Hi, the people who build paint lines and solvent filling machines keep asking us for a flameproof servo motor. Today they mount normal ones outside the hazardous zone on long shafts. I'd like us to make a synchronous servo motor that can sit in the zone: 12 Nm at standstill, 43.5 Nm peak, 5,000 rpm. It needs a holding brake good for the full 12 Nm with the power off, and an encoder that still knows its position after a power cut. The drive stays in its cabinet and gives us a 750 V DC link, 12.4 A continuous, 55.9 A peak, 24 V for the brake and an input for winding temperature sensors.

It bolts to the face that our customers' machines already have: 144 mm square flange, 110 mm pilot, four 11 mm holes on a 165 mm circle, plain 24 x 50 mm shaft. Allow 490 N across the shaft end and 160 N along it. There's 430 mm behind the mounting face. A guard slides past 225 mm above the flange's lower edge, and the cables must stay under it too. They come through two M20 glands, up to 30 mm across flats, to the rear or to a side depending on the machine. One fitter lifts the motor, so 25 kg at most. Certification is IEC 60079-1, group IIB, T4, with 10 bar inside as the explosion load, plus IP65. Ambient goes to 40 °C, with no fan and no water. Encoder and brake must be changeable on site without cutting a wire.

We'd sell 1,500 a year. Works cost should stay under 900 euros, and tooling for the whole motor under 250,000. We're a motor works, and the assembly bay has two fitters and one press, so plan around that.

The designer's answer:

## What the zone and the machine ask

Three load cases size the motor:

- **Explosion:** 10 bar (1 MPa) on every cover and joint.
- **Shaft:** 490 N at the tip, 160 N either way along the axis, 43.5 Nm.
- **Heat:** 12 Nm at standstill in 40 °C air, with the surface under T4's 135 °C.

The 144 mm flange limits the diameter, so torque has to come from length, and 430 mm must also hold brake, encoder and wiring.

## Fitting a flameproof casing behind a 144 mm flange

| Choice | Taken | Rejected, and why |
|---|---|---|
| Casing metal | aluminium, about 6.7 kg | grey iron: 6.7 x 7.2 / 2.7 = 18 kg, which takes the motor to about 30 kg |
| Joints | cylindrical spigots | flat joints: 12.5 mm of path round the 126 bore is 151 mm across before any screw |
| Main housing | extrusion, sawn to 235 mm | casting: 2° draft over 235 mm adds 8 mm of wall to turn off |
| Terminal box | on top of the brake and encoder housing | behind the rear cover: 383 + 67 = 450 mm |
| Cable entries | in the side of the lid | in its roof: 202 mm plus some 30 mm of gland passes the guard |

The casing is a row: front flange, housing, bearing shield, rear housing, rear cover. Measured over the cover screws it ends 383 mm behind the mounting face. The corners of the housing are notched, so the mounting bolts stay reachable.

## Flame paths

Each of the five spigots has 15.5 mm of plain length with 0.08 mm play. The bore's O-ring lead-in takes 2.2 mm, which leaves 13 mm. The O-ring sits inboard of that. The shaft passes 26 mm of bore with 0.25 mm play, behind the front bearing. Screw holes in the outer wall are blind or lie outside the joint.

Explosion forces:

- **Rear cover:** 100 mm bore, 7.9 kN on six M4, 1.3 kN each, or 149 MPa.
- **Lid:** 78 mm bore, 4.8 kN on four M4, 1.2 kN each.
- **Rear housing:** 104 mm bore, 8.5 kN on six M6 tie screws. The box covers the upper two places, so the pull is off-centre and the highest pair takes 2.35 kN each, 117 MPa in the thread.

The other two tie screws end on the shield, which therefore stays put when the rear housing comes off.

## Torque from 12.4 A

The stator is 124 mm outside, 84 mm in the bore and 125 mm long. The rotor is 82 mm over its bandage, so the gap is 1 mm. At 12 Nm the shear on the rotor is 12 / (2π x 0.041² x 0.125) = 9 kPa, moderate for a motor without a fan.

There are eight poles, and 36 coils of nine turns in two parallel paths, so 54 turns in series. With a sine wave of 0.9 T peak in the gap, the flux per pole is 2.4 mWb, which gives about 1.0 Nm/A: 12 Nm needs some 12 A. The peak needs only 43.5 / 55.9 = 0.78 Nm/A, which leaves room for saturation. At 5,000 rpm the winding generates about 300 V between lines, well inside what a 750 V link supplies.

Hot copper loses 3 x 12.4² x 0.25 Ω = 115 W. The released brake adds 18 W. Some 0.2 m² of casing at 10 W/m²K sheds both with a 67 K rise, to 107 °C; how much hotter the winding runs has to be worked out. Thermistors on all three phases trip at 130 °C. The iron adds an estimated 125 W at top speed, so the drive must lower the continuous torque there.

The stator is shrunk in by 0.22 mm. At 130 °C aluminium has outgrown steel by 124 x 11.7e-6 x 110 = 0.16 mm. The remaining 0.06 mm holds an estimated 800 Nm, so no screw pierces the wall.

## Shaft, bearings and brake

At its root the 24 mm shaft end sees 490 x 50 = 24.5 Nm, or 18 MPa, and 16 MPa in torsion. Tripled for the sharp shoulder, they combine to 99 MPa, under the 250 MPa or so that C45 bears in fatigue.

The bearings stand 228 mm apart and the tip is 76.5 mm ahead of the front one. That one, a 6206, takes 654 N plus 30 N of rotor weight: (19.5 / 0.684)³ million turns, or 77,000 h. The rear one, a 6205, locates the shaft, because brake gap and encoder need a fixed axial place. It takes 160 N plus the 140 N of the wave spring, and 194 N across: 0.56 x 194 + 1.8 x 300 = 650 N, or (14 / 0.65)³ million turns, about 33,000 h. The front bearing floats, since the housing outgrows the shaft by about 0.2 mm over 80 K.

The permanent-magnet brake to be bought must hold 15 Nm. Its body clamps the rear bearing's outer ring. The optical multi-turn encoder hangs on a web of the rear housing, and its taper is drawn into the shaft.

## Pieces and how they are made

Pressure dies for five castings would eat the tooling budget, so they are gravity die cast, with 2° draft on most faces, and machined only where they fit.

| Piece | Material | Process |
|---|---|---|
| Front flange, shield, rear housing, cover, lid | A356, T6 | gravity die casting, turned, milled |
| Housing | 6063-T6 | extruded, sawn, bored |
| Shaft | C45 | turned, seal track hardened, ground |
| Stator sheets, 0.35 mm | M270-35A | stamped |
| Rotor sheets, 0.5 mm | M400-50A | stamped |
| Rotor end plates, bearing cap | 6061-T6 | turned |
| Bandage rings | stainless 304 | turned from tube |
| Tie screws | 23MnB4 | cold headed, thread rolled |
| Lead bushings | brass C360 | turned from hexagon |
| Lead duct | PBT-GF30 V0 | injection moulded |
| Slot liners | PET film | die cut, bent |
| Bushing dams | silicone | laser cut |
| Earth strap, underlay, rating plate | stainless 304 | laser cut; the strap's groove milled |
| Signal board | FR4 | etched, soldered |

Bearings, seals, brake, encoder, magnets, wire, slot closures, plugs, terminals and small screws are bought.

## Leads that come apart without a cut

Three phase leads and two thermistor wires pass a sleeved slot in the shield. Two brake wires join them in a moulded duct that keeps all seven off the spinning armature and ends in a keyed socket behind the web. A plug and pigtails carry on through a potted bushing into the box; the encoder's eight wires have their own plug and bushing. The installer wires three field plugs outside the box. The lid's screws stand on a square, so the entries turn in quarters.

## Building it on one press

1. Wind and impregnate the stator, and drop it into the housing at 160 °C.
2. Build the rotor on the shaft, then add flange, front bearing and cap.
3. Stand the shaft's drive end on the anvil and screw it down. Lower the housing over the rotor with the ram, in a holder that keeps hold of it all the way and on guides that resist the magnets, with each fitter at his own two-hand control.
4. Press on the shield with its bearing and brake body. A sleeve through the brake pushes the inner ring, so the force runs down the shaft and not through the balls.
5. Fit the armature, duct and socket in sight, then rear housing, encoder and plugs, box contents, cover and lid.

For service, the encoder comes out behind the cover. For the brake, pull both plugs and take out the encoder; the rear housing then comes off whole. The brake's contacts unlatch from the socket.

## Check against the brief

| Target | Verdict |
|---|---|
| 12 / 43.5 Nm, 5,000 rpm on this drive | peak and speed met by calculation, to be tested; 12 Nm not shown, as 12 of 12.4 A rests on an assumed 0.9 T: field and winding heat must be calculated; it is not continuous at top speed |
| Brake 12 Nm | missed until a 15 Nm brake rated up to a 0.6 mm gap is found in the size drawn; then to be tested with 160 N pushing the shaft inward |
| Position after a power cut | met, multi-turn absolute encoder |
| Flange face and shaft end | met: 144 square, 110 pilot, four 11 holes on 165, plain 24 x 50 shaft |
| 490 N and 160 N | met by calculation for shaft and bearings; the brake is open, see below |
| 430 mm long | met by the motor, 383 mm; not shown with rear glands, which start at 360 mm: gland and cable bend must fit in 70 mm, or the entry face must move forward |
| 225 mm high, cables included | met, 202 mm |
| Two M20 glands, rear or side | met, 36 mm apart for 34.6 mm over a gland's corners |
| 25 kg | met on estimate: 18.9 kg specified, 20.6 kg summed piece by piece; to be weighed |
| IIB, 10 bar, T4, IP65, no fan, 40 °C | to be tested |
| Service without cutting a wire | met; for the brake, the duct's lacing is cut and renewed |
| 900 euros, 250,000 tooling | not costed; extrusion, gravity dies and uncut cast faces serve it, but parts, hours and tools must be priced before release |
| Two fitters, one press | one press suffices if its stroke is long enough to lower the housing, which is to be checked; hours for 1,500 a year to be worked out and tested |

Weak spots, all still open:

- A 160 N push inward beats the 140 N spring, and the rear bearing's end play, estimated at 0.17 mm at most, then opens the brake's 0.3 mm gap. Release and grip need testing there. So that a held load can't drop, the brake must be a type whose maker rates grip and release up to a 0.6 mm gap, against 0.3 + 0.17 = 0.47 mm here. The parts list asks for that rating; whether such a brake comes in the 82 x 32.5 mm that the model draws is still open, and a larger one would need a new place in shield and rear housing.
- The earth strap's blind holes leave 3.1 mm of wall to the box, where IEC 60079-1 asks at least 3 mm. Drilling tolerance can use up that 0.1 mm, so the holes must become shallower or the pad thicker.
- Lowering the housing over live magnets with a 1 mm gap depends on the guides. The magnets can snatch it down onto fingers, or the rotor up into it, so no housing is lowered until the press ram has a holder that keeps hold of it all the way, the shaft is screwed to the anvil by its centre thread, and each fitter at the press has his own two-hand control; whether the stroke is long enough has to be checked.

design.py (build123d, millimetres) builds the pieces and their assembly, and ends with product, the parts list, where each made piece names the folder of its shop programs. Its other words: bodies: what moves as one, the first standing still; joins: how the copies of a body hold; joints: a tree, each at 0 in the pose drawn; cables: drawn only; order: each copy with the way it comes from, and how far; show: about six seconds of the product at work; stands: false if it is held, hung or bolted down; mounted: what a wall, door or bench holds; carries: the load of its use; yearly: how many are made in a year; spec: the ratings, loads, sizes and flows of such a product; drives: what moves each axis. Part 1 of 3:

FILE: design.py
"""Flameproof synchronous servo motor, 144 mm frame: 12 Nm at standstill, 43.5 Nm peak, 5000 rpm, with brake and encoder.

The shaft points to +x and the mounting face is x = 0. Round pieces are built about their own z, which lies along +x in the motor; their y is up.
"""
from functools import cache
from math import atan2, cos, degrees, hypot, radians, sin, tan

from build123d import *


# ---- Fits and standard sizes
DRAFT = 2                      # gravity die castings
EDGE, LEAD_IN, BLEND_R = 0.5, 1, 2           # chamfers, and the radius in cast corners
SPIGOT_L, FLAME_PLAY = 20, 0.08              # fixed flame paths to IEC 60079-1, group IIB
FLAME_L, GROOVE_W, GROOVE_DEPTH, CORD = 15.5, 2.7, 1.5, 2  # plain length, then the O-ring's groove
RAMP, RAMP_ANGLE, CAP_RAMP_ANGLE = 0.6, 15, 20             # lead-ins for O-rings, to ISO 3601-2; 13 mm of flame path lie behind them
PRY_W, PRY_H, PRY_R, PRY_LAND = 10, 2, 3, 2.5              # two notches in lid and cover take a lever, clear of the flame path
PITCH = {3: 0.5, 4: 0.7, 5: 0.8, 6: 1, 8: 1.25, 20: 1.5}
CLEAR = {3: 3.4, 4: 4.5, 5: 5.5, 6: 6.6}
CAP_HEAD = {3: (5.5, 2.5), 4: (7, 3), 5: (8.5, 4), 6: (10, 5)}    # ISO 4762: head, key

# ---- Front flange, IEC 60072 face
FLANGE_W, FLANGE_T, FLANGE_CORNER_D = 144, 14, 192
AXIS_H = FLANGE_W / 2
PILOT_D, PILOT_H = 110, 3.5
BOLT_CIRCLE, BOLT_HOLE = 165, 11
BOLT_SPOT_D, BOLT_SPOT_DEPTH = 20.5, 1       # seats for ISO 7089 M10 washers
RECESS_D, RECESS_DEPTH = 100, 13
LAND_T = 3                     # raised seat for the housing
FRONT_BEARING = (30, 62, 16)   # 6206, which slides in an H7 seat
FRONT_BEARING_X, FLOAT = -18.5, 0.6          # its front face, and its gap to the cap, for length tolerances and heat
CREEP_CORD, CREEP_GROOVE_D, CREEP_GROOVE_W = 1.5, 64.6, 2.1      # an O-ring in the seat keeps the warm bearing centred and stops it creeping
SHAFT_FLAME_D, SHAFT_FLAME_PLAY, SHAFT_FLAME_L = 36, 0.25, 26
FRONT_HUB_D, FRONT_HUB_X, FLAME_HUB_D = 74, -43, 47
FRONT_POCKET_D, FRONT_POCKET_X, RIB_W = 112, -23, 12
EARTH_Y, EARTH_SEAT_D, EARTH_SCREW_L = -48, 15, 16

# ---- Housing
HOUSING_W, HOUSING_L, FLAT_W, NOTCH_W, CORNER_R = 137, 235, 92, 112, 2
HOUSING_X = -FLANGE_T - LAND_T
FRONT_BORE, REAR_BORE = 122, 126
SHRINK = 0.22                  # the stator goes in at 160 C; at 130 C, 0.06 is left, which holds 800 Nm and passes the heat
TIE_A, TIE_B, TIE_DEPTH = 61.5, 39, 10
TIES = [(sx * a, sy * b) for a, b in ((TIE_A, TIE_B), (TIE_B, TIE_A)) for sy in (-1, 1) for sx in (-1, 1)]
OUTER_TIES, TOP_TIES = TIES[:6], TIES[6:]    # the upper two end on the shield, under the box
DOWEL_D, DOWEL_AT, DOWEL_GRIP = 4, (48, -48), 7
PLATE_L, PLATE_W, PLATE_T, PLATE_AT, RIVET_D, RIVET_L = 80, 44, 0.5, -118, 2, 4      # rating plate on the far side
PLATE_CORNER, PLATE_HOLE = 3, 2.4
RIVETS = [(sx * (PLATE_L / 2 - 4), sy * (PLATE_W / 2 - 4)) for sx in (-1, 1) for sy in (-1, 1)]

# ---- Bearing shield
SHIELD_X, SHIELD_T, CAST_PROUD = HOUSING_X - HOUSING_L, 10, 2
REAR_BEARING = (25, 52, 15)    # 6205, the locating bearing, in an H7 seat
BEARING_SHIM = (42, 51.9, 0.3)               # DIN 988, picked to bring the bearing flush, which sets the brake's gap
SHIELD_POCKET_D, SHIELD_WEB, SHIELD_HUB_D, SHIELD_LIP_T, SHIELD_LIP_D = 117, 8, 61, 4, 45
BRAKE_BORE, BRAKE_ROOM_D = 104, 96           # the rear spigot
LEAD_R, LEAD_SLOT_W, LEAD_SLOT_ARC, SLEEVE_T = 44.5, 6, 28, 0.4  # the leads pass on the far side

# ---- Lead duct, from the shield past the brake and through the web; heights from the axis
DUCT_W, DUCT_T, DUCT_H, DUCT_TOP, DUCT_L, MOULD_DRAFT = 28, 1.5, 41.4, 45, 62, 1
DUCT_SLOPE, CRADLE_H, CRADLE_TOP = (-33, -46), 30, 40.5          # behind the armature it drops to a cradle for the motor socket
FOOT_ANGLE, FOOT_D, FOOT_T, OUTLET_GAP = 27, 6.4, 3.5, (20, 9)
MOTOR_SOCKET, MOTOR_SOCKET_Z, MOTOR_PITCH, PLUG_IN, MOTOR_PLUG_L = (24.4, 9, 22), -52, 5.7, 9, 19
LATCH_Z, LATCH_T, LATCH_H = -58, 2, 4                            # the socket's ears lie in notches of the cradle
LACE_W, LACE_T, LEAD_TIE_Z, SOCKET_TIE_Z = 2.5, 0.3, -29, -53
WINDOW_R, WINDOW_L, WINDOW_W, WINDOW_CORNER = 35.5, 36, 16, 6    # in the web

# ---- Rear housing and cover
REAR_X, REAR_L, REAR_FLANGE_T = SHIELD_X - SHIELD_T, 112, 10
TUBE_D, TUBE_DRAFT = 115, 1.4
COVER_CIRCLE, CREST_R, FLANK, ROOT_R, LOBES = 116, 7.5, 40, 3, 6
TUBE_TAPER = (REAR_L - REAR_FLANGE_T) * tan(radians(TUBE_DRAFT))
WEB_Z, WEB_T, WEB_HOLE, WEB_PAD_D = -47, 8, 40, 80               # carries the encoder
BRAKE_CAVE_D, COVER_BORE, ENCODER_CAVE_D = 100, 100, 96
HEAD_POCKET_D, HEAD_POCKET_DEPTH = 11, 6.5
COVER_X, COVER_T, CROWN_D, CROWN_H = REAR_X - REAR_L, 5, 107, 2
COVER_POCKET_D, COVER_SCREW_L = 91, 14

# ---- Terminal box; heights from the axis
BLOCK_W, BLOCK_L, BLOCK_TOP, BLOCK_DRAFT = 95, 98, HOUSING_W / 2 + CAST_PROUD, 1
BOX_Z, BOX_D, COLLAR_TOP, BOX_TOP = -51, 88, 87, 130
BOX_X = REAR_X + BOX_Z
EAR_AT, EAR_R, EAR_T, EAR_FLANK, HEEL_X = 39, 5, 5, 12, -22      # the screws stand on a square, so the lid turns in quarters
GUSSET_H, GUSSET_R = 16, 51                  # the ears rise to the lid's wall on a cone
EARS = [(sx * EAR_AT, sy * EAR_AT) for sx in (-1, 1) for sy in (-1, 1)]
NOSE_W, NOSE_X, LID_DRAFT = 68, -48.5, 1
BOX_BORE, BOX_FLOOR, LID_ROOM_D, LID_ROOF = 78, 62.5, 70, 6
ENTRY_D, ENTRY_Y, ENTRY_H, ENTRY_FACE = 20, 18, 21, -47          # M20 x 1.5 glands to EN 60423, up to 30 across flats, on one milled face
ENTRY_DEPTH, PLUG_D, PLUG_H, PLUG_L = 28, 27, 7, 12
PLUG_RING, PLUG_CORD, PLUG_GROOVE_W, PLUG_GROOVE_DEPTH = 21, 1.5, 2.1, 1.15      # O-ring under the plug's head
PAD_X, PAD_W, STRAP_PITCH, STRAP_W, STRAP_T = 50.5, 26, 15, 9, 3      # the pad keeps the wall that IEC 60079-1 asks behind the strap's blind holes
STRAP_GROOVE_D, UNDERLAY_T = 3, 0.5          # a 4 mm2 wire lies in the strap's groove, on a stainless underlay
STRAP_H = (BLOCK_TOP + COLLAR_TOP) / 2
SADDLE_W, SADDLE_H = 10, 8

# ---- Inside the box, from the middle of its floor
BUSHINGS = [(-15.5, 14.5), (-15.5, -14.5)]   # power, signal: both open behind the web
BUSHING_D, BUSHING_L, BUSHING_AF, BUSHING_HEAD, BUSHING_BORE = 20, 12, 22, 4, 15      # at least five full threads, as IEC 60079-1 asks
BUSHING_DEPTH, BUSHING_LIP_D, BUSHING_LIP_T, DAM_T = 24, 13.4, 1, 1
LOCK_GROOVE = (17, 0.8, 2.8)                 # diameter, from, to: with the lip, it holds the resin both ways by its form
PHASE_D, WIRE_D, SIGNAL_D = 3, 1.4, 1
PHASE_WAYS = [(-1.5, 4.2 * k) for k in (-1, 0, 1)]
WIRE_WAYS = [(3.6, 2.4 * (k - 1.5)) for k in range(4)]
SIGNAL_WAYS = [(1 - 2 * (k % 2), 1.5 * (k - 3.5)) for k in range(8)]
POWER_AT, POWER_BASE, POWER_PITCH, POWER_ENTRY_H = (17, 8), (17, 23.4, 18), 7.62, 13
POWER_PLUG, POWER_PLUG_X, POWER_NOSE = (12, 22.9, 14), 2.5, (7, 21, 9)
POWER_FEET, POWER_FOOT_T = [(-3, -15.5), (-3, 15.5)], 3
INNER_EARTH, PILLAR_H, PILLAR_AF, PILLAR_THREAD = (15, -21), 25, 8, 8      # the pillar lifts the earth clamp above the collar
SPACERS, SPACER_H, SPACER_AF = [(-2, -27.5), (-2, 27.5), (-27.5, 0)], 20, 5.5
BOARD_D, BOARD_EDGE, BOARD_T = 64, 2, 1.6
SOCKET_X, TERMINAL_X, SOCKET_PITCH, TERMINAL_PITCH, SOCKET_H, PLUG_OUT = -4, -14, 2, 3.5, 6, 2
HEADER_W, HEADER_H, HEADER_OFFSET, HEADER_NOSE, FIELD_PLUG_W, FIELD_PLUG_H = 7.25, 9.2, -0.6, (5, 7), 11.1, 9      # Phoenix MCV 1,5 and MC 1,5
PLUG_GRIP = 0.06
SOCKET_ROWS, TERMINAL_ROWS = {8: -11, 4: 17}, {8: -8.7, 4: 15.3}           # poles: where along y they stand

# ---- Stator: 36 slots, two layers, coils of 9 turns over 4 slots
# At 5000 rpm (333 Hz) the yoke carries 1.4 T and the teeth 1.45 T, and the iron loses about 125 W.
STACK_X, STACK_L, STATOR_SHEET, ROTOR_SHEET = -75, 125, 0.35, 0.5
STATOR_COUNT, ROTOR_COUNT = round(STACK_L / STATOR_SHEET), round(STACK_L / ROTOR_SHEET)
STATOR_D, STATOR_BORE, SLOTS, TOOTH_W = 124, 84, 36, 4
SLOT_MOUTH, TIP_R, LAYER_R, SLOT_R = 2, 43.2, 49.1, 52        # from the axis: the tooth tips' backs, between the layers, the centre of the round floor
NOTCH_R, NOTCH_GAP, NOTCH_ANGLE = STATOR_D / 2 - 1, 4, -45    # behind a tooth; it lines the sheets up
LINER_T, LINER_OUT, SEPARATOR_OUT = 0.25, 2, 3.5
FILM_PLAY = 0.03                                              # each film slides in with so much room, which the varnish fills
FILM_T, FILM_BEND, FILM_LAP = 0.2, 0.25, 3                    # wedges and separators are channels whose legs lap the liner
COIL_SPAN, COIL_OUT, COIL_SLANT, COIL_NOSE, NOSE_R, COIL_NOSE_W = 4, 4, 18, 6, (43.8, 57), 6.2
BINDING_W, BINDING_T = 6, 0.4
END_TURN = COIL_OUT + COIL_SLANT + COIL_NOSE
SENSOR, SENSOR_R, SENSOR_ANGLES = (4, 6, 2.5), 50.5, (30, 150, 270)

# ---- Rotor: 8 poles
POLES, SEGMENTS, CORE_D, MAGNET_T, MAGNET_W, BANDAGE_T = 8, 5, 75, 3, 24, 0.5
CORE_BORE, CORE_PRESS, VENT_D, VENT_CIRCLE, LUG_W, LUG_H = 38, 0.04, 10, 57, 4, 0.6
END_PLATE_T, RIM_L, RIM_BORE, RIM_STEP, RING_L, RING_T, RING_SHRINK = 4, 12, 73, 1, 8.5, 1, 0.08
ROTOR_KEY, ROTOR_KEY_DEPTH = (10, 8, 110), 5                     # DIN 6885 A
ROTOR_TIE_L, ROTOR_TIE_HOLE = 142, 4.2       # close holes bed the rods against their own centrifugal force

# ---- Shaft
SHAFT_D, SHAFT_L = 24, 50                    # IEC 60072 shaft end
CENTRE_THREAD, CENTRE_CONE_D = 19, 12.2      # DIN 332 DS M8
BEARING_PRESS, RELIEF_W, RELIEF_DEPTH = 0.01, 2, 0.3             # the bearings have C3 clearance, which this fit and the warm shaft take up
SEAT_X, COLLAR_D, COLLAR_L, NECK_D, TAIL_D, TAIL_X, SHAFT_END = -65, 44, 8, 32, 14, -300, -314
SEAT_LEAD, SEAL_TRACK = 1.2, (-15.5, -6)     # the rotor seat's lead-in, and the hardened band under the seal
FRONT_CLIP, ROTOR_CLIP, REAR_CLIP = (28.6, 1.5, 3.5), (36, 1.75, 4.2), (21, 1.2, 2.8)      # DIN 471: groove, thickness, width
TAPER_D, TAPER_L, TAPER, TAPER_THREAD = 9.25, 11, 0.1, 13        # encoder taper 1:10

# ---- Bearing cap, brake and encoder
CAP_D, CAP_T, CAP_CIRCLE, CAP_BORE, CAP_SCREW_L, SINK_D = 90, 6, 76, 32, 14, 9
CAP_PLAY, CAP_GROOVE_Z = 0.1, -1.3
SEAL = (30, 42, 7)                           # DIN 3760
WAVES, WAVE_H, WAVE_T, WAVE_D, WAVE_BORE = 4, 2.5, 0.6, 61, 53
BRAKE_D, BRAKE_L, BRAKE_BODY_L, BRAKE_GAP, BRAKE_SEAT, BRAKE_CIRCLE = 82, 32.5, 22, 0.3, 22, 89
BRAKE_EAR_W, BRAKE_EAR_T, BRAKE_SCREW_L = 6.9, 3, 10             # four ears centre it in the shield, and are screwed from the rear
BRAKE_KEY, BRAKE_KEY_DEPTH = (6, 6, 25), 3.5                     # DIN 6885 A
BRAKE_SHIM = (22.1, 30, 0.5)                 # DIN 988, picked to take up the play between hub and circlip
ENCODER_X, ENCODER_D, ENCODER_L, ENCODER_CIRCLE = REAR_X + WEB_Z - WEB_T, 56, 36, 65
ENCODER_GAP, ENCODER_NECK_D, ENCODER_NECK_L = 3, 42, 6           # it rides on the shaft, clear of the web
COUPLING_T, COUPLING_SPAN, COUPLING_LEG_W, COUPLING_Z, COUPLING_END, COUPLING_D = 0.3, 56.6, 12, -6.5, -17, (46, 61)
ENCODER_SCREW_X, ENCODER_SOCKET_Z, ENCODER_SOCKET_TURN = -342, -27, 30


# ---- Sketches that several pieces share

UP, DOWN = (Align.CENTER, Align.CENTER, Align.MIN), (Align.CENTER, Align.CENTER, Align.MAX)


def polar(r, angle):
    return r * cos(radians(angle)), r * sin(radians(angle))


def circle_of(d, count, start=0):
    return [polar(d / 2, start + 360 * k / count) for k in range(count)]


def lean(height, draft=DRAFT):
    return height * tan(radians(draft))


def chamfered(points):
    """Corners (r, z); a third number chamfers that corner."""
    out = []
    for k, (r, z, *size) in enumerate(points):
        if not size:
            out.append((r, z))
            continue
        for other in (points[k - 1], points[(k + 1) % len(points)]):
            way = Vector(other[0] - r, other[1] - z).normalized() * size[0]
            out.append((r + way.X, z + way.Y))
    return out


def half_section(points, rounds=(), radius=0):
    """The section of a round piece, to be revolved about z; rounds lists the corners that are filleted."""
    with BuildSketch(Plane.XZ) as section:
        with BuildLine():
            Polyline(*chamfered(points), close=True)
        make_face()
        if rounds:
            fillet([section.vertices().sort_by_distance((*corner, 0))[0] for corner in rounds], radius)
    return section.sketch


def groove_section(d, start, end):
    """The room of an outside groove."""
    return half_section([(d / 2, start), (d, start), (d, end), (d / 2, end)])


def spigot(bore, root, way):
    """The outside of a flame-path spigot from its root to its tip, with the O-ring's groove beyond the plain length."""
    r = (bore - FLAME_PLAY) / 2
    near, far = root + way * FLAME_L, root + way * (FLAME_L + GROOVE_W)
    return [(r, root), (r, near), (r - GROOVE_DEPTH, near), (r - GROOVE_DEPTH, far), (r, far), (r, root + way * SPIGOT_L, LEAD_IN)]


def ramp(d, mouth, way, angle=RAMP_ANGLE):
    """The mouth of a bore that an O-ring enters."""
    return [(d / 2 + RAMP, mouth), (d / 2, mouth + way * RAMP / lean(1, angle))]


def pry_notches(bore, turn=0):
    with BuildSketch() as notches:
        with PolarLocations(bore / 2 + PRY_LAND + PRY_W, 2, turn):
            RectangleRounded(2 * PRY_W, PRY_W, PRY_R)
    return notches.sketch


def housing_corners(grow=0):
    half, flat, notch = HOUSING_W / 2 + grow, FLAT_W / 2 + grow, NOTCH_W / 2 + grow / 2
    quarter = [(half, flat), (notch, flat), (flat, notch), (flat, half)]
    return [p for c, s in ((1, 0), (0, 1), (-1, 0), (0, -1)) for p in [(c * x - s * y, s * x + c * y) for x, y in quarter]]


def housing_outline(plane, grow=0):
    """A square with its corners notched for the mounting bolts."""
    with BuildSketch(plane) as outline:
        Polygon(*housing_corners(grow), align=None)
        fillet(outline.vertices(), CORNER_R + grow)
    return outline.sketch


def ribbed_outline(plane, less=0):
    """The rear tube with its six screw ribs."""
    crest = CREST_R - less
    tip = COVER_CIRCLE / 2 + crest / sin(radians(FLANK))
    foot = TUBE_D / 2 - 10
    with BuildSketch(plane) as outline:
        Circle(TUBE_D / 2 - less)
        with PolarLocations(0, LOBES):
            Polygon((tip, 0), (foot, lean(tip - foot, FLANK)), (foot, -lean(tip - foot, FLANK)), align=None)
        corners = outline.vertices().sort_by_distance((0, 0, 0))
        fillet(corners[:2 * LOBES], ROOT_R + less)
        fillet(outline.vertices().sort_by_distance((0, 0, 0))[-LOBES:], crest)
    return outline.sketch


def box_foot(plane, heel, d=BOX_D, pad=False):
    """The box at its joint: round, with a square heel to the rear and two tapered ears in front."""
    with BuildSketch(plane) as foot:
        with Locations(((heel + HEEL_X) / 2, 0)):
            Rectangle(HEEL_X - heel, 2 * (EAR_AT + EAR_R + 0.5))
        fillet(foot.vertices().group_by(Axis.X)[0], EAR_R - 1)
        fillet(foot.vertices().group_by(Axis.X)[-1], 1.5)
        Circle(d / 2)
        for x, y in EARS[2:]:
            root, tip = d / 2 - 6, hypot(x, y) + (EAR_R + 0.3) / sin(radians(EAR_FLANK))
            Polygon((tip, 0), (root, lean(tip - root, EAR_FLANK)), (root, -lean(tip - root, EAR_FLANK)), align=None, rotation=degrees(atan2(y, x)))
        fillet(foot.vertices().group_by(Axis.X)[-1], EAR_R + 0.3)
        if pad:
            with Locations((PAD_X / 2, 0)):
                RectangleRounded(PAD_X, PAD_W, 2)
        fillet([v for v in foot.vertices() if abs(hypot(v.X, v.Y) - d / 2) < 0.01 and abs(v.Y) > 1], 2)
    return foot.sketch


def key_outline(plane, key):
    with BuildSketch(plane) as outline:
        SlotOverall(key[2], key[0])
    return outline.sketch


def tapped(d, engaged):
    """The depth to which a blind hole is tapped for a screw that goes in so far."""
    return engaged + 1.5 * PITCH[d] + 0.1


def drilled(d, engaged):
    return tapped(d, engaged) + 1.5 * PITCH[d] + 0.1


def tapped_hole(d, engaged):
    """A blind thread under each location, with the flat-bottomed core hole below it."""
    Cylinder(d / 2, tapped(d, engaged), align=DOWN, mode=Mode.SUBTRACT)
    Cylinder((d - PITCH[d]) / 2, drilled(d, engaged), align=DOWN, mode=Mode.SUBTRACT)


# ---- The casing

BEARING_FLOOR = FRONT_BEARING_X - FRONT_BEARING[2] - WAVE_H
FLAME_END = BEARING_FLOOR - SHAFT_FLAME_L - 2 * EDGE
FLANGE_FRONT = [(PILOT_D / 2, 0), (PILOT_D / 2, PILOT_H, EDGE), (RECESS_D / 2, PILOT_H, EDGE), (RECESS_D / 2, -RECESS_DEPTH),
                *ramp(FRONT_BEARING[1], -RECESS_DEPTH, -1, CAP_RAMP_ANGLE), (FRONT_BEARING[1] / 2, BEARING_FLOOR),
                ((SHAFT_FLAME_D + SHAFT_FLAME_PLAY) / 2, BEARING_FLOOR, EDGE), ((SHAFT_FLAME_D + SHAFT_FLAME_PLAY) / 2, FLAME_END, EDGE)]
FLANGE_HUB = [(FLAME_HUB_D / 2, FLAME_END), (FLAME_HUB_D / 2 + lean(FRONT_HUB_X - FLAME_END), FRONT_HUB_X), (FRONT_HUB_D / 2, FRONT_HUB_X),
              (FRONT_HUB_D / 2 + lean(FRONT_POCKET_X - FRONT_HUB_X), FRONT_POCKET_X), (FRONT_POCKET_D / 2 - lean(FRONT_POCKET_X - HOUSING_X + SPIGOT_L), FRONT_POCKET_X),
              (FRONT_POCKET_D / 2, HOUSING_X - SPIGOT_L)]
FLANGE_SPIGOT = spigot(FRONT_BORE, HOUSING_X, -1)
CAP_SCREWS, CAP_JACKS = circle_of(CAP_CIRCLE, 4, 45), circle_of(CAP_CIRCLE, 2, 90)
CREEP_X = FRONT_BEARING_X - FRONT_BEARING[2] / 2
BOLTS = circle_of(BOLT_CIRCLE, 4, 45)


def flange_outline(plane):
    with BuildSketch(plane) as outline:
        Rectangle(FLANGE_W, FLANGE_W)
        Circle(FLANGE_CORNER_D / 2, mode=Mode.INTERSECT)
        fillet(outline.vertices(), CORNER_R)
    return outline.sketch


@cache
def flange_ribs():
    """Four ribs tie the hub to the spigot and take the cap's screws"""
    top = HOUSING_X - SPIGOT_L + 3
    with BuildPart() as ribs:
        with BuildSketch(Plane.XY.offset(FRONT_POCKET_X + 1)):
            with PolarLocations((FRONT_BEARING[1] + FRONT_POCKET_D + 6) / 4, 4, 45):
                Rectangle((FRONT_POCKET_D - FRONT_BEARING[1]) / 2 - 2, RIB_W)
        extrude(amount=top - FRONT_POCKET_X - 1, taper=DRAFT)
    return ribs.part


@cache
def flange_skin():
    with BuildPart() as skin:
        extrude(flange_outline(Plane.XY), -FLANGE_T, taper=DRAFT)
        fillet(skin.faces().sort_by(Axis.Z)[0].edges(), 1)
        extrude(housing_outline(Plane.XY.offset(-FLANGE_T)), -LAND_T, taper=DRAFT)
        fillet([e for e in skin.edges() if abs(e.center().Z + FLANGE_T) < 0.01 and max(map(abs, tuple(e @ 0.5)[:2])) < HOUSING_W / 2 + 0.1 and hypot(*tuple(e @ 0.5)[:2]) < BOLT_CIRCLE / 2 + 1], BLEND_R - 0.5)
    return skin.part


def make_front_flange():
    with BuildPart() as flange:
        add(flange_skin())
        Cylinder(PILOT_D / 2, 4 * FLANGE_T, mode=Mode.SUBTRACT)
        revolve(half_section([*FLANGE_FRONT, *FLANGE_HUB, *FLANGE_SPIGOT[::-1], (FLANGE_SPIGOT[0][0], 0)], FLANGE_HUB[1:5], 2.5), Axis.Z)
        add(flange_ribs())
        with Locations(*BOLTS):
            Hole(BOLT_HOLE / 2)
            with Locations((0, 0, BOLT_SPOT_DEPTH - FLANGE_T)):
                Cylinder(BOLT_SPOT_D / 2, FLANGE_T, align=DOWN, mode=Mode.SUBTRACT)
        with Locations((0, 0, CREEP_X)):
            Cylinder(CREEP_GROOVE_D / 2, CREEP_GROOVE_W, mode=Mode.SUBTRACT)
        with Locations(Plane.XY.offset(-RECESS_DEPTH)), Locations(*CAP_SCREWS):
            tapped_hole(4, CAP_SCREW_L - CAP_T)
        for x, y in TIES:
            with Locations(Plane((x, y, HOUSING_X), z_dir=(0, 0, -1))):
                tapped_hole(6, TIE_DEPTH)
        with Locations((*DOWEL_AT, HOUSING_X)):
            Hole(DOWEL_D / 2, DOWEL_GRIP + 1)
        with Locations(Plane((EARTH_Y, FLANGE_W / 2 - EDGE, -FLANGE_T / 2), z_dir=(0, 1, 0))):
            Cylinder(EARTH_SEAT_D / 2, 1, align=UP, mode=Mode.SUBTRACT)      # bare seat for the earth clamp
            tapped_hole(5, EARTH_SCREW_L - SADDLE_H)
    return flange.part


STATOR_SEAT_Z = STACK_X - HOUSING_X
HOUSING_BORE = [*ramp(REAR_BORE, -HOUSING_L, 1), (REAR_BORE / 2, STATOR_SEAT_Z - STACK_L - 6), ((STATOR_D - SHRINK) / 2, STATOR_SEAT_Z - STACK_L - 2),
                ((STATOR_D - SHRINK) / 2, STATOR_SEAT_Z), (FRONT_BORE / 2, STATOR_SEAT_Z), *ramp(FRONT_BORE, 0, -1)[::-1]]


def make_housing():
    with BuildPart() as housing:
        extrude(housing_outline(Plane.XY), -HOUSING_L)
        revolve(half_section([(REAR_BORE, -HOUSING_L), *HOUSING_BORE, (REAR_BORE, 0), (REAR_BORE, 1), (0, 1), (0, -HOUSING_L - 1), (REAR_BORE, -HOUSING_L - 1)]), Axis.Z, mode=Mode.SUBTRACT)
        with Locations(*TIES):
            Hole(CLEAR[6] / 2)
        with Locations((*DOWEL_AT, 0), (*DOWEL_AT, -HOUSING_L)):
            Hole(DOWEL_D / 2, DOWEL_GRIP + 1)
        with Locations(*[Plane((HOUSING_W / 2, y, PLATE_AT + z), z_dir=(1, 0, 0)) for z, y in RIVETS]):
            Hole(RIVET_D / 2, RIVET_L + 0.5)
    return housing.part


SHIELD_SEAT_Z = REAR_BEARING[2] + BEARING_SHIM[2] - SHIELD_T
SHIELD_FLOOR = SHIELD_WEB - SHIELD_T
SHIELD_HUB_TOP = SHIELD_SEAT_Z + SHIELD_LIP_T
SHIELD_REAR = [(BRAKE_ROOM_D / 2, -SHIELD_T - SPIGOT_L, EDGE), (BRAKE_ROOM_D / 2, -SHIELD_T), (REAR_BEARING[1] / 2, -SHIELD_T, EDGE),
               (REAR_BEARING[1] / 2, SHIELD_SEAT_Z), (SHIELD_LIP_D / 2, SHIELD_SEAT_Z), (SHIELD_LIP_D / 2, SHIELD_HUB_TOP)]
SHIELD_POCKET = [(SHIELD_HUB_D / 2, SHIELD_HUB_TOP), (SHIELD_HUB_D / 2 + lean(SHIELD_HUB_TOP - SHIELD_FLOOR), SHIELD_FLOOR),
                 (SHIELD_POCKET_D / 2 - lean(SPIGOT_L - SHIELD_FLOOR), SHIELD_FLOOR), (SHIELD_POCKET_D / 2, SPIGOT_L)]
SHIELD_SPIGOTS = spigot(REAR_BORE, 0, 1), spigot(BRAKE_BORE, -SHIELD_T, -1)
BRAKE_SCREWS = circle_of(BRAKE_CIRCLE, 4, 45)
DUCT_SCREWS = [polar(LEAD_R, way * FOOT_ANGLE) for way in (-1, 1)]


def lead_slot(less=0):
    with BuildSketch() as slot:
        SlotArc(Edge.make_circle(LEAD_R, start_angle=0, end_angle=LEAD_SLOT_ARC), LEAD_SLOT_W - 2 * less, rotation=-LEAD_SLOT_ARC / 2)
    return slot.sketch


@cache
def shield_skin():
    with BuildPart() as skin:
        extrude(housing_outline(Plane.XY, CAST_PROUD), -SHIELD_T, taper=DRAFT)
    return skin.part


def make_bearing_shield():
    with BuildPart() as shield:
        add(shield_skin())
        Hole(REAR_BORE / 2 - 1)
        front, rear = SHIELD_SPIGOTS
        revolve(half_section([*SHIELD_REAR, *SHIELD_POCKET, *front[::-1], (front[0][0], -SHIELD_T), *rear], SHIELD_POCKET[:3], 2), Axis.Z)
        extrude(lead_slot(), SHIELD_T, dir=(0, 0, -1), mode=Mode.SUBTRACT)
        with Locations(*BRAKE_SCREWS, *DUCT_SCREWS):
            Hole(3 / 2)
        with Locations(*TIES):
            Hole(CLEAR[6] / 2)
        with Locations(DOWEL_AT):
            Hole(DOWEL_D / 2)
    return shield.part


BOX_PLANE = Plane((0, 0, BOX_Z), x_dir=(0, 0, 1), z_dir=(0, 1, 0))      # in the rear housing: x forward, z up
BRAKE_CAVE = [(BRAKE_CAVE_D / 2, 0), (BRAKE_CAVE_D / 2 - lean(-WEB_Z, TUBE_DRAFT), WEB_Z), (WEB_HOLE / 2, WEB_Z)]
ENCODER_CAVE = [(WEB_PAD_D / 2, WEB_Z - WEB_T), (WEB_PAD_D / 2 + 2, WEB_Z - WEB_T + 2), (ENCODER_CAVE_D / 2 - lean(REAR_L + WEB_Z - WEB_T + 2, TUBE_DRAFT), WEB_Z - WEB_T + 2), (ENCODER_CAVE_D / 2, -REAR_L)]
COVER_SCREWS = circle_of(COVER_CIRCLE, LOBES)
ENCODER_SCREWS = circle_of(ENCODER_CIRCLE, 2, 90)
LID_SCREW_L, STRAP_SCREW_L, ENCODER_SCREW_L, POWER_SCREW_L, SPACER_THREAD = 14, 10, 6, 8, 6
SPRING_WASHER_T = 0.5
STRAP_GRIP = UNDERLAY_T + STRAP_T + SPRING_WASHER_T
POWER_SCREWS = [(POWER_AT[0] + x, POWER_AT[1] + y) for x, y in POWER_FEET]


def spigot_bore(d, mouth, way, length=SPIGOT_L + EDGE):
    """The section of the room that a spigot enters, with its lead-in."""
    depth = mouth + way * length
    return [(0, mouth), *ramp(d, mouth, way), (d / 2, depth), (0, depth)]


@cache
def rear_skin():
    """Flange, ribbed tube, box base and collar, as the die forms them."""
    with BuildPart() as block:
        with BuildSketch(BOX_PLANE.offset(BLOCK_TOP)):
            narrow = BLOCK_W / 2 - lean(BLOCK_L, BLOCK_DRAFT)
            Polygon((-BOX_Z, -BLOCK_W / 2), (-BOX_Z, BLOCK_W / 2), (-BOX_Z - BLOCK_L, narrow), (-BOX_Z - BLOCK_L, -narrow), align=None)
        extrude(amount=20 - BLOCK_TOP)
        fillet([e for e in block.edges() if e.center().Z < -1 and e.center().Y > 21], 1)
    with BuildPart() as skin:
        extrude(housing_outline(Plane.XY, CAST_PROUD), -REAR_FLANGE_T, taper=DRAFT)
        extrude(ribbed_outline(Plane.XY.offset(-REAR_FLANGE_T)), REAR_FLANGE_T - REAR_L, taper=TUBE_DRAFT)
        fillet([e for e in skin.edges() if abs(e.center().Z + REAR_FLANGE_T) < 0.01 and hypot(*tuple(e @ 0.5)[:2]) < HOUSING_W / 2 - 1], BLEND_R)
        add(block.part)
        extrude(box_foot(BOX_PLANE.offset(BLOCK_TOP), -BOX_Z - BLOCK_L + 1.2, pad=True), COLLAR_TOP - BLOCK_TOP, taper=DRAFT)
    return skin.part


def make_rear_housing():
    with BuildPart() as housing:
        add(rear_skin())
        revolve(half_section([(0, 0), *BRAKE_CAVE, (WEB_HOLE / 2, WEB_Z - WEB_T), *ENCODER_CAVE, (0, -REAR_L)], [BRAKE_CAVE[1], ENCODER_CAVE[2]], 2), Axis.Z, mode=Mode.SUBTRACT)
        revolve(half_section(spigot_bore(BRAKE_BORE, 0, -1)), Axis.Z, mode=Mode.SUBTRACT)
        revolve(half_section(spigot_bore(COVER_BORE, -REAR_L, 1)), Axis.Z, mode=Mode.SUBTRACT)
        with Locations(*OUTER_TIES):
            Hole(CLEAR[6] / 2, REAR_FLANGE_T + 1)
        with Locations(*TOP_TIES):
            Hole(HEAD_POCKET_D / 2, HEAD_POCKET_DEPTH)
        with Locations(DOWEL_AT):
            Hole(DOWEL_D / 2, DOWEL_GRIP + 1)
        with Locations(*[Plane((x, y, -REAR_L), z_dir=(0, 0, -1)) for x, y in COVER_SCREWS]):
            tapped_hole(4, COVER_SCREW_L - COVER_T)
        with Locations(*[Plane((x, y, WEB_Z - WEB_T), z_dir=(0, 0, -1)) for x, y in ENCODER_SCREWS]):
            Hole(3 / 2, WEB_T + 1)
        with BuildSketch(Plane.XY.offset(WEB_Z)):
            with Locations((WINDOW_R, 0)):
                RectangleRounded(WINDOW_W, WINDOW_L, WINDOW_CORNER)
        extrude(amount=-WEB_T, mode=Mode.SUBTRACT)
        revolve(BOX_PLANE.location * half_section(spigot_bore(BOX_BORE, COLLAR_TOP, -1, COLLAR_TOP - BOX_FLOOR)), Axis(BOX_PLANE.origin, BOX_PLANE.z_dir), mode=Mode.SUBTRACT)
        with Locations(BOX_PLANE.offset(COLLAR_TOP)), Locations(*EARS):
            tapped_hole(4, LID_SCREW_L - EAR_T)
        with Locations(BOX_PLANE.offset(BOX_FLOOR)):
            with Locations(*BUSHINGS):
                Hole(BUSHING_D / 2, tapped(BUSHING_D, BUSHING_L))
                Hole((BUSHING_D - PITCH[BUSHING_D]) / 2, BUSHING_DEPTH)
            with Locations(*POWER_SCREWS):
                tapped_hole(3, POWER_SCREW_L - POWER_FOOT_T)
            with Locations(*SPACERS):
                tapped_hole(3, SPACER_THREAD)
            with Locations(INNER_EARTH):
                tapped_hole(5, PILLAR_THREAD)
        with Locations(*[Plane((y, STRAP_H, BOX_Z + PAD_X - EDGE)) for y in (-STRAP_PITCH / 2, STRAP_PITCH / 2)]):
            tapped_hole(4, STRAP_SCREW_L - STRAP_GRIP)
        with Locations((0, BLOCK_TOP + EDGE, BOX_Z + PAD_X - EDGE)):      # bare seat for the earth strap
            Box(2 * PAD_W, COLLAR_TOP, 2, align=(Align.CENTER, Align.MIN, Align.MIN), mode=Mode.SUBTRACT)
    return housing.part


COVER_SPIGOT = spigot(COVER_BORE, 0, 1)
COVER_POCKET = [(COVER_POCKET_D / 2, SPIGOT_L), (COVER_POCKET_D / 2 - lean(SPIGOT_L + 1), -1), (0, -1)]


@cache
def cover_skin():
    with BuildPart() as skin:
        extrude(ribbed_outline(Plane.XY, TUBE_TAPER), -COVER_T, taper=DRAFT)
        fillet(skin.faces().sort_by(Axis.Z)[0].edges(), EDGE)
        with BuildSketch(Plane.XY.offset(-COVER_T)):
            Circle(CROWN_D / 2)
        extrude(amount=-CROWN_H, taper=DRAFT)
        fillet(skin.faces().sort_by(Axis.Z)[0].edges(), 1.5)
    return skin.part


def make_rear_cover():
    with BuildPart() as cover:
        add(cover_skin())
        revolve(half_section([(0, 0), *COVER_SPIGOT, (0, SPIGOT_L)]), Axis.Z)
        revolve(half_section([(0, SPIGOT_L), *COVER_POCKET], [COVER_POCKET[1]], 2.5), Axis.Z, mode=Mode.SUBTRACT)
        with Locations(*COVER_SCREWS):
            Hole(CLEAR[4] / 2)
        extrude(pry_notches(COVER_BORE, 90), -PRY_H, mode=Mode.SUBTRACT)
    return cover.part


LID_H = BOX_TOP - COLLAR_TOP
LID_SPIGOT = spigot(BOX_BORE, 0, -1)
LID_ROOM = [(0, -SPIGOT_L), (LID_ROOM_D / 2, -SPIGOT_L), (LID_ROOM_D / 2 - lean(SPIGOT_L + LID_H - LID_ROOF, LID_DRAFT), LID_H - LID_ROOF), (0, LID_H - LID_ROOF)]
ENTRIES = [Plane((ENTRY_FACE, y, ENTRY_H), z_dir=(-1, 0, 0)) for y in (-ENTRY_Y, ENTRY_Y)]


@cache
def lid_skin():
    """A round cap with a square nose for the entries, on a foot with four ears."""
    with BuildPart() as ears:
        extrude(box_foot(Plane.XY, NOSE_X - 0.4, BOX_D - 3), GUSSET_H + 1, taper=DRAFT)
        revolve(half_section([(GUSSET_R, EAR_T), (BOX_D, EAR_T), (BOX_D, LID_H), (0, LID_H), (0, GUSSET_H), (BOX_D / 2 - 1, GUSSET_H)]), Axis.Z, mode=Mode.SUBTRACT)
        with Locations((-EAR_AT, 0, EAR_T)):
            Box(BOX_D, NOSE_W - 2, LID_H, align=(Align.MAX, Align.CENTER, Align.MIN), mode=Mode.SUBTRACT)
    with BuildPart() as skin:
        with BuildSketch() as plan:
            Circle(BOX_D / 2)
            with Locations((NOSE_X / 2, 0)):
                RectangleRounded(-NOSE_X, NOSE_W, 2.5)
            fillet([v for v in plan.vertices() if abs(hypot(v.X, v.Y) - BOX_D / 2) < 0.01 and abs(v.Y) > 1], 6)
        extrude(amount=LID_H, taper=LID_DRAFT)
        fillet(skin.faces().sort_by(Axis.Z)[-1].edges(), 1)
        add(ears.part)
    return skin.part


def make_box_lid():
    with BuildPart() as lid:
        add(lid_skin())
        revolve(half_section([(0, 0), *LID_SPIGOT, (0, -SPIGOT_L)]), Axis.Z)
        revolve(half_section(LID_ROOM, [LID_ROOM[2]], 3), Axis.Z, mode=Mode.SUBTRACT)
        with Locations(*EARS):
            Hole(CLEAR[4] / 2)
        split(bisect_by=Plane.YZ.offset(ENTRY_FACE))
        with Locations(*ENTRIES):
            Hole(ENTRY_D / 2, ENTRY_DEPTH)
        extrude(pry_notches(BOX_BORE), PRY_H, mode=Mode.SUBTRACT)
    return lid.part


CAP_NOSE, CAP_RELIEF_Z = FRONT_BEARING_X + FLOAT + RECESS_DEPTH, -3
CAP_NOSE_R = (FRONT_BEARING[1] - CAP_PLAY) / 2
CAP_GROOVE = (FRONT_BEARING[1] - 2 * GROOVE_DEPTH, CAP_GROOVE_Z - GROOVE_W, CAP_GROOVE_Z)      # its O-ring shuts the way round the shaft seal
CAP_OUTSIDE = [(CAP_NOSE_R, CAP_NOSE, 0.3), (CAP_NOSE_R, 0), (CAP_D / 2, 0, EDGE), (CAP_D / 2, CAP_T, EDGE)]
CAP_INSIDE = [(SEAL[1] / 2, CAP_T, EDGE), (SEAL[1] / 2, CAP_T - SEAL[2]), (CAP_BORE / 2, CAP_T - SEAL[2]), (CAP_BORE / 2, CAP_RELIEF_Z), (WAVE_BORE / 2, CAP_RELIEF_Z), (WAVE_BORE / 2, CAP_NOSE)]


def make_bearing_cap():
    with BuildPart() as cap:
        revolve(half_section([*CAP_OUTSIDE, *CAP_INSIDE]), Axis.Z)
        revolve(groove_section(*CAP_GROOVE), Axis.Z, mode=Mode.SUBTRACT)
        with Locations(*[(x, y, CAP_T) for x, y in CAP_SCREWS]):
            CounterSinkHole(CLEAR[4] / 2, SINK_D / 2, counter_sink_angle=90)
        with Locations(*CAP_JACKS):      # two M4 screws jack it out
            Hole(4 / 2)
    return cap.part


TIE_L, TOP_TIE_L = (HOUSING_L + SHIELD_T + TIE_DEPTH + more for more in (REAR_FLANGE_T, 0))
TIE_SHANK_D, TIE_THREAD_L, TIE_SOCKET_DEPTH = 5.4, 20, 3.3


def tie_screw(length):
    """An ISO 4762 M6 head on a long waisted shank, which keeps its preload as the housing warms."""
    head, key = CAP_HEAD[6]
    with BuildPart() as screw:
        revolve(half_section([(0, 6), (head / 2, 6, EDGE), (head / 2, 0), (TIE_SHANK_D / 2, 0), (TIE_SHANK_D / 2, TIE_THREAD_L - length),
                              (6 / 2, TIE_THREAD_L - length), (6 / 2, -length), (0, -length)]), Axis.Z)
        with BuildSketch(Plane.XY.offset(6)):
            RegularPolygon(key / 2, 6, major_radius=False)
        extrude(amount=-TIE_SOCKET_DEPTH, mode=Mode.SUBTRACT)
    return screw.part


def make_tie_screw():
    return tie_screw(TIE_L)


def make_top_tie_screw():
    return tie_screw(TOP_TIE_L)


def strap_outline():
    with BuildSketch() as outline:
        RectangleRounded(STRAP_PITCH + STRAP_W, STRAP_W, CORNER_R)
        with GridLocations(STRAP_PITCH, 0, 2, 1):
            Circle(CLEAR[4] / 2, mode=Mode.SUBTRACT)
    return outline.sketch


def make_earth_strap():
    with BuildPart() as strap:
        extrude(strap_outline(), STRAP_T)
        Cylinder(STRAP_GROOVE_D / 2, 2 * STRAP_W, rotation=(90, 0, 0), mode=Mode.SUBTRACT)
    return strap.part


def make_earth_underlay():
    """It keeps the copper wire off the aluminium."""
    with BuildPart() as underlay:
        extrude(strap_outline(), UNDERLAY_T)
    return underlay.part


def make_rating_plate():
    with BuildPart() as plate:
        with BuildSketch():
            RectangleRounded(PLATE_L, PLATE_W, PLATE_CORNER)
            with Locations(*RIVETS):
                Circle(PLATE_HOLE / 2, mode=Mode.SUBTRACT)
        extrude(amount=PLATE_T)
    return plate.part


# ---- The stator

HALF_PITCH = 180 / SLOTS
FLOOR_R = SLOT_R * sin(radians(HALF_PITCH)) - TOOTH_W / 2
LINER_MOUTH, WEDGE_R = TIP_R + 0.1, TIP_R + FILM_PLAY
LINED, CHANNEL_INSET = FILM_PLAY + LINER_T, 2 * FILM_PLAY + LINER_T      # from the iron to the liner's inside, and to a channel's outside


def slot_half(r, less=0):
    """Half a slot's width at that distance from the axis, between teeth with parallel flanks."""
    return lean(r, HALF_PITCH) - (TOOTH_W / 2 + less) / cos(radians(HALF_PITCH))


def both_sides(points):
    return [*[(x, -y) for x, y in points], *points[::-1]]


def flank_end(less=0):
    """Where a slot's flank runs into its round floor."""
    x, y = polar(FLOOR_R - less, 90 + HALF_PITCH)
    return SLOT_R + x, y


def slot_outline(mouth, less=0):
    """A pear-shaped slot from that distance outward."""
    with BuildSketch() as slot:
        with BuildLine():
            ends = both_sides([flank_end(less)])
            ThreePointArc(ends[0], (SLOT_R + FLOOR_R - less, 0), ends[1])
            Polyline(ends[0], *both_sides([(mouth, slot_half(mouth, less))]), ends[1])
        make_face()
    return slot.sketch


def make_stator_lamination():
    slot = slot_outline(TIP_R)
    with BuildPart() as lamination:
        with BuildSketch():
            Circle(STATOR_D / 2)
            Circle(STATOR_BORE / 2, mode=Mode.SUBTRACT)
            with PolarLocations(0, SLOTS):
                add(slot, mode=Mode.SUBTRACT)
            with PolarLocations(STATOR_BORE / 2, SLOTS):
                Rectangle(2 * SLOT_MOUTH, SLOT_MOUTH, mode=Mode.SUBTRACT)
            with PolarLocations(NOTCH_R, 1, NOTCH_ANGLE):
                Rectangle(NOTCH_GAP, NOTCH_GAP, align=(Align.MIN, Align.CENTER), mode=Mode.SUBTRACT)
        extrude(amount=STATOR_SHEET)
    return lamination.part


def make_slot_liner():
    with BuildPart() as liner:
        extrude(slot_outline(LINER_MOUTH, FILM_PLAY), STACK_L / 2 + LINER_OUT, both=True)
        extrude(slot_outline(TIP_R, LINED), STACK_L, both=True, mode=Mode.SUBTRACT)
    return liner.part


def film_channel(back, out):
    """A channel of film across the slot, with its back toward the bore and its legs along the liner."""
    with BuildPart() as channel:
        with BuildSketch():
            for inset, mode in ((0, Mode.ADD), (FILM_T, Mode.SUBTRACT)):
                with BuildSketch(mode=mode) as outline:
                    Polygon(*both_sides([(r, slot_half(r, CHANNEL_INSET + inset)) for r in (back + inset, back + FILM_LAP + inset)]), align=None)
                    fillet(outline.vertices().group_by(Axis.X)[0], FILM_BEND + FILM_T - inset)
        extrude(amount=STACK_L / 2 + out, both=True)
    return channel.part


def make_slot_wedge():
    return film_channel(WEDGE_R, LINER_OUT)


def make_layer_separator():
    return film_channel(LAYER_R, SEPARATOR_OUT)


PAPER_R, PAPER_W = LAYER_R - FILM_T, COIL_OUT + COIL_SLANT - LINER_OUT - 0.2


def make_phase_paper():
    """It carries on from the separators between the two layers of the end turns, where the phases cross."""
    return ring(2 * PAPER_R, 2 * LAYER_R, PAPER_W)


def make_end_turn_binding():
    bore = 2 * hypot(NOSE_R[1], COIL_NOSE_W / 2)
    return ring(bore, bore + 2 * BINDING_T, BINDING_W)


def make_coil():
    """A diamond coil: one side lies on the floor of its slot, the other in the top of the fourth slot on. Its wires are drawn as one bundle"""
    straight, bent = STACK_L / 2 + COIL_OUT, STACK_L / 2 + COIL_OUT + COIL_SLANT
    films, half = CHANNEL_INSET + FILM_T, COIL_NOSE_W / 2
    top, under, over = ((r, slot_half(r, films)) for r in (WEDGE_R + FILM_T + FILM_BEND, PAPER_R - 0.1, LAYER_R + FILM_T + FILM_BEND))
    corner = Vector(SLOT_R, 0) + Vector(polar(FLOOR_R - LINED, 30))
    inner, outer = NOSE_R
    layers = [(-COIL_SPAN * HALF_PITCH, [over, flank_end(films), (corner.X, corner.Y)], [(SLOT_R, half), (outer - 2, half), (outer, half - 1)]),
              (COIL_SPAN * HALF_PITCH, [top, under], [(inner, half), (PAPER_R - 0.2, half)])]
    with BuildPart() as coil:
        for angle, in_slot, at_nose in layers:
            for z in (-bent, -straight, straight, bent):
                with BuildSketch(Plane.XY.offset(z)):
                    if abs(z) == bent:
                        Polygon(*both_sides(at_nose), align=None)
                    else:
                        Polygon(*both_sides(in_slot), align=None, rotation=angle)
            loft(ruled=True)
        for way in (-1, 1):
            with BuildSketch(Plane.XZ) as nose:
                Polygon(*[(r, way * z) for r, z in ((NOSE_R[0], bent), (NOSE_R[1], bent), (NOSE_R[1], bent + COIL_NOSE), (NOSE_R[0], bent + COIL_NOSE))][::way], align=None)
                fillet(nose.vertices().group_by(Axis.Y)[-1 if way > 0 else 0], 3)
            extrude(amount=COIL_NOSE_W / 2, both=True)
    return coil.part


def make_thermistor():
    with BuildPart() as bead:
        Box(*SENSOR, align=(Align.CENTER, Align.CENTER, Align.MAX))
        fillet(bead.edges().filter_by(Axis.Y), 0.8)
    return bead.part


# ---- The rotor; behind the shaft end

KEYWAY_TOP = CORE_BORE / 2 - ROTOR_KEY_DEPTH + ROTOR_KEY[1] + 0.3
VENTS = circle_of(VENT_CIRCLE, POLES, 180 / POLES)
ROTOR_TIES = circle_of(VENT_CIRCLE, 4, 45)
MAGNET_R = CORE_D / 2 + MAGNET_T


def make_rotor_lamination():
    with BuildPart() as lamination:
        with BuildSketch():
            Circle(CORE_D / 2)
            with PolarLocations(CORE_D / 2, POLES):      # lugs that space the magnets
                Rectangle(2 * LUG_H, LUG_W)
            Circle((CORE_BORE - CORE_PRESS) / 2, mode=Mode.SUBTRACT)
            Rectangle(ROTOR_KEY[0], KEYWAY_TOP, align=(Align.CENTER, Align.MIN), mode=Mode.SUBTRACT)
            with Locations(*VENTS):
                Circle(VENT_D / 2, mode=Mode.SUBTRACT)
            with Locations(*ROTOR_TIES):
                Circle(ROTOR_TIE_HOLE / 2, mode=Mode.SUBTRACT)
        extrude(amount=ROTOR_SHEET)
    return lamination.part


def make_magnet():
    with BuildPart() as magnet:
        with BuildSketch():
            Circle(MAGNET_R)
            Circle(CORE_D / 2 + 0.03, mode=Mode.SUBTRACT)      # glue line
            Rectangle(MAGNET_R + 1, MAGNET_W, align=(Align.MIN, Align.CENTER), mode=Mode.INTERSECT)
        extrude(amount=STACK_L / SEGMENTS / 2 - 0.05, both=True)
    return magnet.part


RIM_R, TAPE_END = MAGNET_R - RIM_STEP, RIM_L - 2
TAPE_BED = [(MAGNET_R, 1.5), (RIM_R, 3.5), (RIM_R, TAPE_END)]
END_PLATE_OUTSIDE = [(MAGNET_R, 0), *TAPE_BED, (RIM_R + BANDAGE_T, TAPE_END), (RIM_R + BANDAGE_T, RIM_L, 0.3)]
END_PLATE_INSIDE = [(RIM_BORE / 2, RIM_L), (RIM_BORE / 2, END_PLATE_T), (CORE_BORE / 2 + 0.03, END_PLATE_T, EDGE), (CORE_BORE / 2 + 0.03, 0, EDGE)]


def make_end_plate():
    """It clamps the stack and beds the end of the bandage. The holes drilled in it at balancing differ from rotor to rotor, and are left out"""
    with BuildPart() as plate:
        revolve(half_section([*END_PLATE_OUTSIDE, *END_PLATE_INSIDE]), Axis.Z)
        with Locations(*ROTOR_TIES):
            Hole(CLEAR[4] / 2)
    return plate.part


def make_bandage():
    bed = [(r, STACK_L / 2 + z) for r, z in TAPE_BED]
    inside = [*[(r, -z) for r, z in bed[::-1]], *bed]
    with BuildPart() as bandage:
        revolve(half_section([*inside, *[(r + BANDAGE_T, z) for r, z in inside[::-1]]]), Axis.Z)
    return bandage.part

RING_BORE_R = RIM_R + BANDAGE_T - RING_SHRINK / 2
RING_OUTSIDE = [(RING_BORE_R + RING_T, RING_T - RING_L), (RING_BORE_R + RING_T, RING_T)]
RING_INSIDE = [(RIM_BORE / 2 + 0.5, RING_T), (RIM_BORE / 2 + 0.5, 0), (RING_BORE_R, 0), (RING_BORE_R, RING_T - RING_L, 0.3)]


def make_bandage_ring():
    with BuildPart() as ring:
        revolve(half_section([*RING_OUTSIDE, *RING_INSIDE]), Axis.Z)
    return ring.part


FRONT_SHOULDER = FRONT_BEARING_X - FRONT_BEARING[2]
REAR_SHOULDER = REAR_X + REAR_BEARING[2]
COLLAR_X = STACK_X - STACK_L - END_PLATE_T
ROTOR_CLIP_X, HUB_END = STACK_X + END_PLATE_T, REAR_X - BRAKE_L
REAR_CLIP_X = HUB_END - BRAKE_SHIM[2]
FRONT_SEAT_R, REAR_SEAT_R = (FRONT_BEARING[0] + BEARING_PRESS) / 2, (REAR_BEARING[0] + BEARING_PRESS) / 2
SHAFT_FRONT = [(SHAFT_D / 2, SHAFT_L, LEAD_IN), (SHAFT_D / 2, 0), (FRONT_SEAT_R, 0, LEAD_IN), (FRONT_SEAT_R, FRONT_SHOULDER), (SHAFT_FLAME_D / 2, FRONT_SHOULDER, 0.3),
               (SHAFT_FLAME_D / 2, SEAT_X), (CORE_BORE / 2, SEAT_X - SEAT_LEAD), (CORE_BORE / 2, COLLAR_X), (COLLAR_D / 2, COLLAR_X, EDGE)]
SHAFT_REAR = [(COLLAR_D / 2, COLLAR_X - COLLAR_L, EDGE), (NECK_D / 2, COLLAR_X - COLLAR_L), (NECK_D / 2, REAR_SHOULDER, EDGE), (REAR_SEAT_R, REAR_SHOULDER), (REAR_SEAT_R, REAR_X + 1, EDGE),
              (BRAKE_SEAT / 2 - 0.01, REAR_X + 1), (BRAKE_SEAT / 2 - 0.01, TAIL_X, EDGE), (TAIL_D / 2, TAIL_X), (TAIL_D / 2, SHAFT_END, EDGE)]
SHAFT_GROOVES = [      # diameter, from, to: two grinding reliefs and three circlip grooves
    (FRONT_BEARING[0] - 2 * RELIEF_DEPTH, FRONT_SHOULDER, FRONT_SHOULDER + RELIEF_W), (FRONT_CLIP[0], FRONT_BEARING_X, FRONT_BEARING_X + FRONT_CLIP[1] + 0.1),
    (ROTOR_CLIP[0], ROTOR_CLIP_X, ROTOR_CLIP_X + ROTOR_CLIP[1] + 0.1),
    (REAR_BEARING[0] - 2 * RELIEF_DEPTH, REAR_SHOULDER - RELIEF_W, REAR_SHOULDER), (REAR_CLIP[0], REAR_CLIP_X - REAR_CLIP[1] - 0.1, REAR_CLIP_X)]
KEYWAYS = [(ROTOR_KEY, STACK_X - STACK_L / 2, CORE_BORE / 2 - ROTOR_KEY_DEPTH), (BRAKE_KEY, HUB_END + BRAKE_KEY[2] / 2, BRAKE_SEAT / 2 - BRAKE_KEY_DEPTH)]
KEYWAY_RUN_OUT = 10                          # the brake's keyway is open to the rear
CENTRE_CLEAR, CENTRE_CLEAR_L = 8.4, 6
TAPER_FLOOR, TAPER_BORE_L = TAPER_D - TAPER * (TAPER_L + 1), TAPER_L + 1


def make_shaft():
    with BuildPart() as shaft:
        revolve(half_section([(0, SHAFT_L), *SHAFT_FRONT, *SHAFT_REAR, (0, SHAFT_END)]), Axis.Z)
        for groove in SHAFT_GROOVES:
            revolve(groove_section(*groove), Axis.Z, mode=Mode.SUBTRACT)
        for key, x, floor in [*KEYWAYS, (BRAKE_KEY, KEYWAYS[1][1] - KEYWAY_RUN_OUT, KEYWAYS[1][2])]:
            extrude(key_outline(Plane((0, floor, x), x_dir=(0, 0, 1), z_dir=(0, 1, 0)), key), key[1], mode=Mode.SUBTRACT)
        with Locations((0, 0, SHAFT_L)):
            CounterSinkHole(CENTRE_CLEAR / 2, CENTRE_CONE_D / 2, CENTRE_CLEAR_L, 60)
            tapped_hole(8, CENTRE_THREAD)
        with Locations(Plane((0, 0, SHAFT_END + TAPER_BORE_L), z_dir=(0, 0, -1))):
            Cone(TAPER_FLOOR / 2, TAPER_D / 2, TAPER_BORE_L, align=(Align.CENTER, Align.CENTER, Align.MIN), mode=Mode.SUBTRACT)
            tapped_hole(5, TAPER_THREAD)
    return shaft.part


# ---- In the terminal box

BUSHING_RELIEF_D, BUSHING_RELIEF_W = 18, 2.5
DAM_Z = BUSHING_LIP_T - BUSHING_L
POWER_LEADS, SIGNAL_LEADS = [(PHASE_WAYS, PHASE_D), (WIRE_WAYS, WIRE_D)], [(SIGNAL_WAYS, SIGNAL_D)]


def resin_room(start, less=0):
    """The bushing's bore from that height up, with its groove."""
    bore, (groove, low, high) = BUSHING_BORE / 2 - less, LOCK_GROOVE
    return half_section([(0, start), (bore, start), (bore, low + less), (groove / 2 - less, low + less), (groove / 2 - less, high - less), (bore, high - less), (bore, BUSHING_HEAD), (0, BUSHING_HEAD)])


def make_lead_bushing():
    with BuildPart() as bushing:
        with BuildSketch():
            RegularPolygon(BUSHING_AF / 2, 6, major_radius=False)
        extrude(amount=BUSHING_HEAD)
        revolve(half_section([(0, 0), (BUSHING_RELIEF_D / 2, 0), (BUSHING_RELIEF_D / 2, -BUSHING_RELIEF_W), (BUSHING_D / 2, -BUSHING_RELIEF_W),
                              (BUSHING_D / 2, -BUSHING_L, LEAD_IN), (0, -BUSHING_L)]), Axis.Z)
        Hole(BUSHING_LIP_D / 2)
        revolve(resin_room(DAM_Z), Axis.Z, mode=Mode.SUBTRACT)
        chamfer(bushing.faces().sort_by(Axis.Z)[0].inner_wires()[0].edges(), EDGE)
    return bushing.part


def dam(leads):
    """It lies on the bushing's lip, grips the leads and holds them apart, and is the floor on which the resin is poured."""
    with BuildPart() as disc:
        Cylinder(BUSHING_BORE / 2, DAM_T, align=UP)
        for places, d in leads:
            with Locations(*places):
                Hole(d / 2)
    return disc.part


def make_power_dam():
    return dam(POWER_LEADS)


def make_signal_dam():
    return dam(SIGNAL_LEADS)


def potting(leads):
    with BuildPart() as resin:
        revolve(resin_room(DAM_Z + DAM_T, 0.02), Axis.Z)
        for places, d in leads:
            with Locations(*places):
                Hole(d / 2 + 0.05)
    return resin.part


def make_power_potting():
    return potting(POWER_LEADS)


def make_signal_potting():
    return potting(SIGNAL_LEADS)


def poles_of(count, x, y, pitch):
    return [(x, y + pitch * (k - (count - 1) / 2)) for k in range(count)]


def socket_poles(count):
    return poles_of(count, SOCKET_X, SOCKET_ROWS[count], SOCKET_PITCH)


def make_signal_board():
    with BuildPart() as board:
        with BuildSketch() as outline:
            Circle(BOARD_D / 2)
            with Locations((BOARD_EDGE, 0)):
                Rectangle(BOARD_D, 2 * BOARD_D, align=(Align.MIN, Align.CENTER), mode=Mode.SUBTRACT)
            with Locations(*SPACERS):
                Circle(3.2 / 2, mode=Mode.SUBTRACT)
        extrude(amount=BOARD_T)
    return board.part


# ---- The lead duct; its y points away from the axis

DUCT_FEET = [(y, x) for x, y in DUCT_SCREWS]
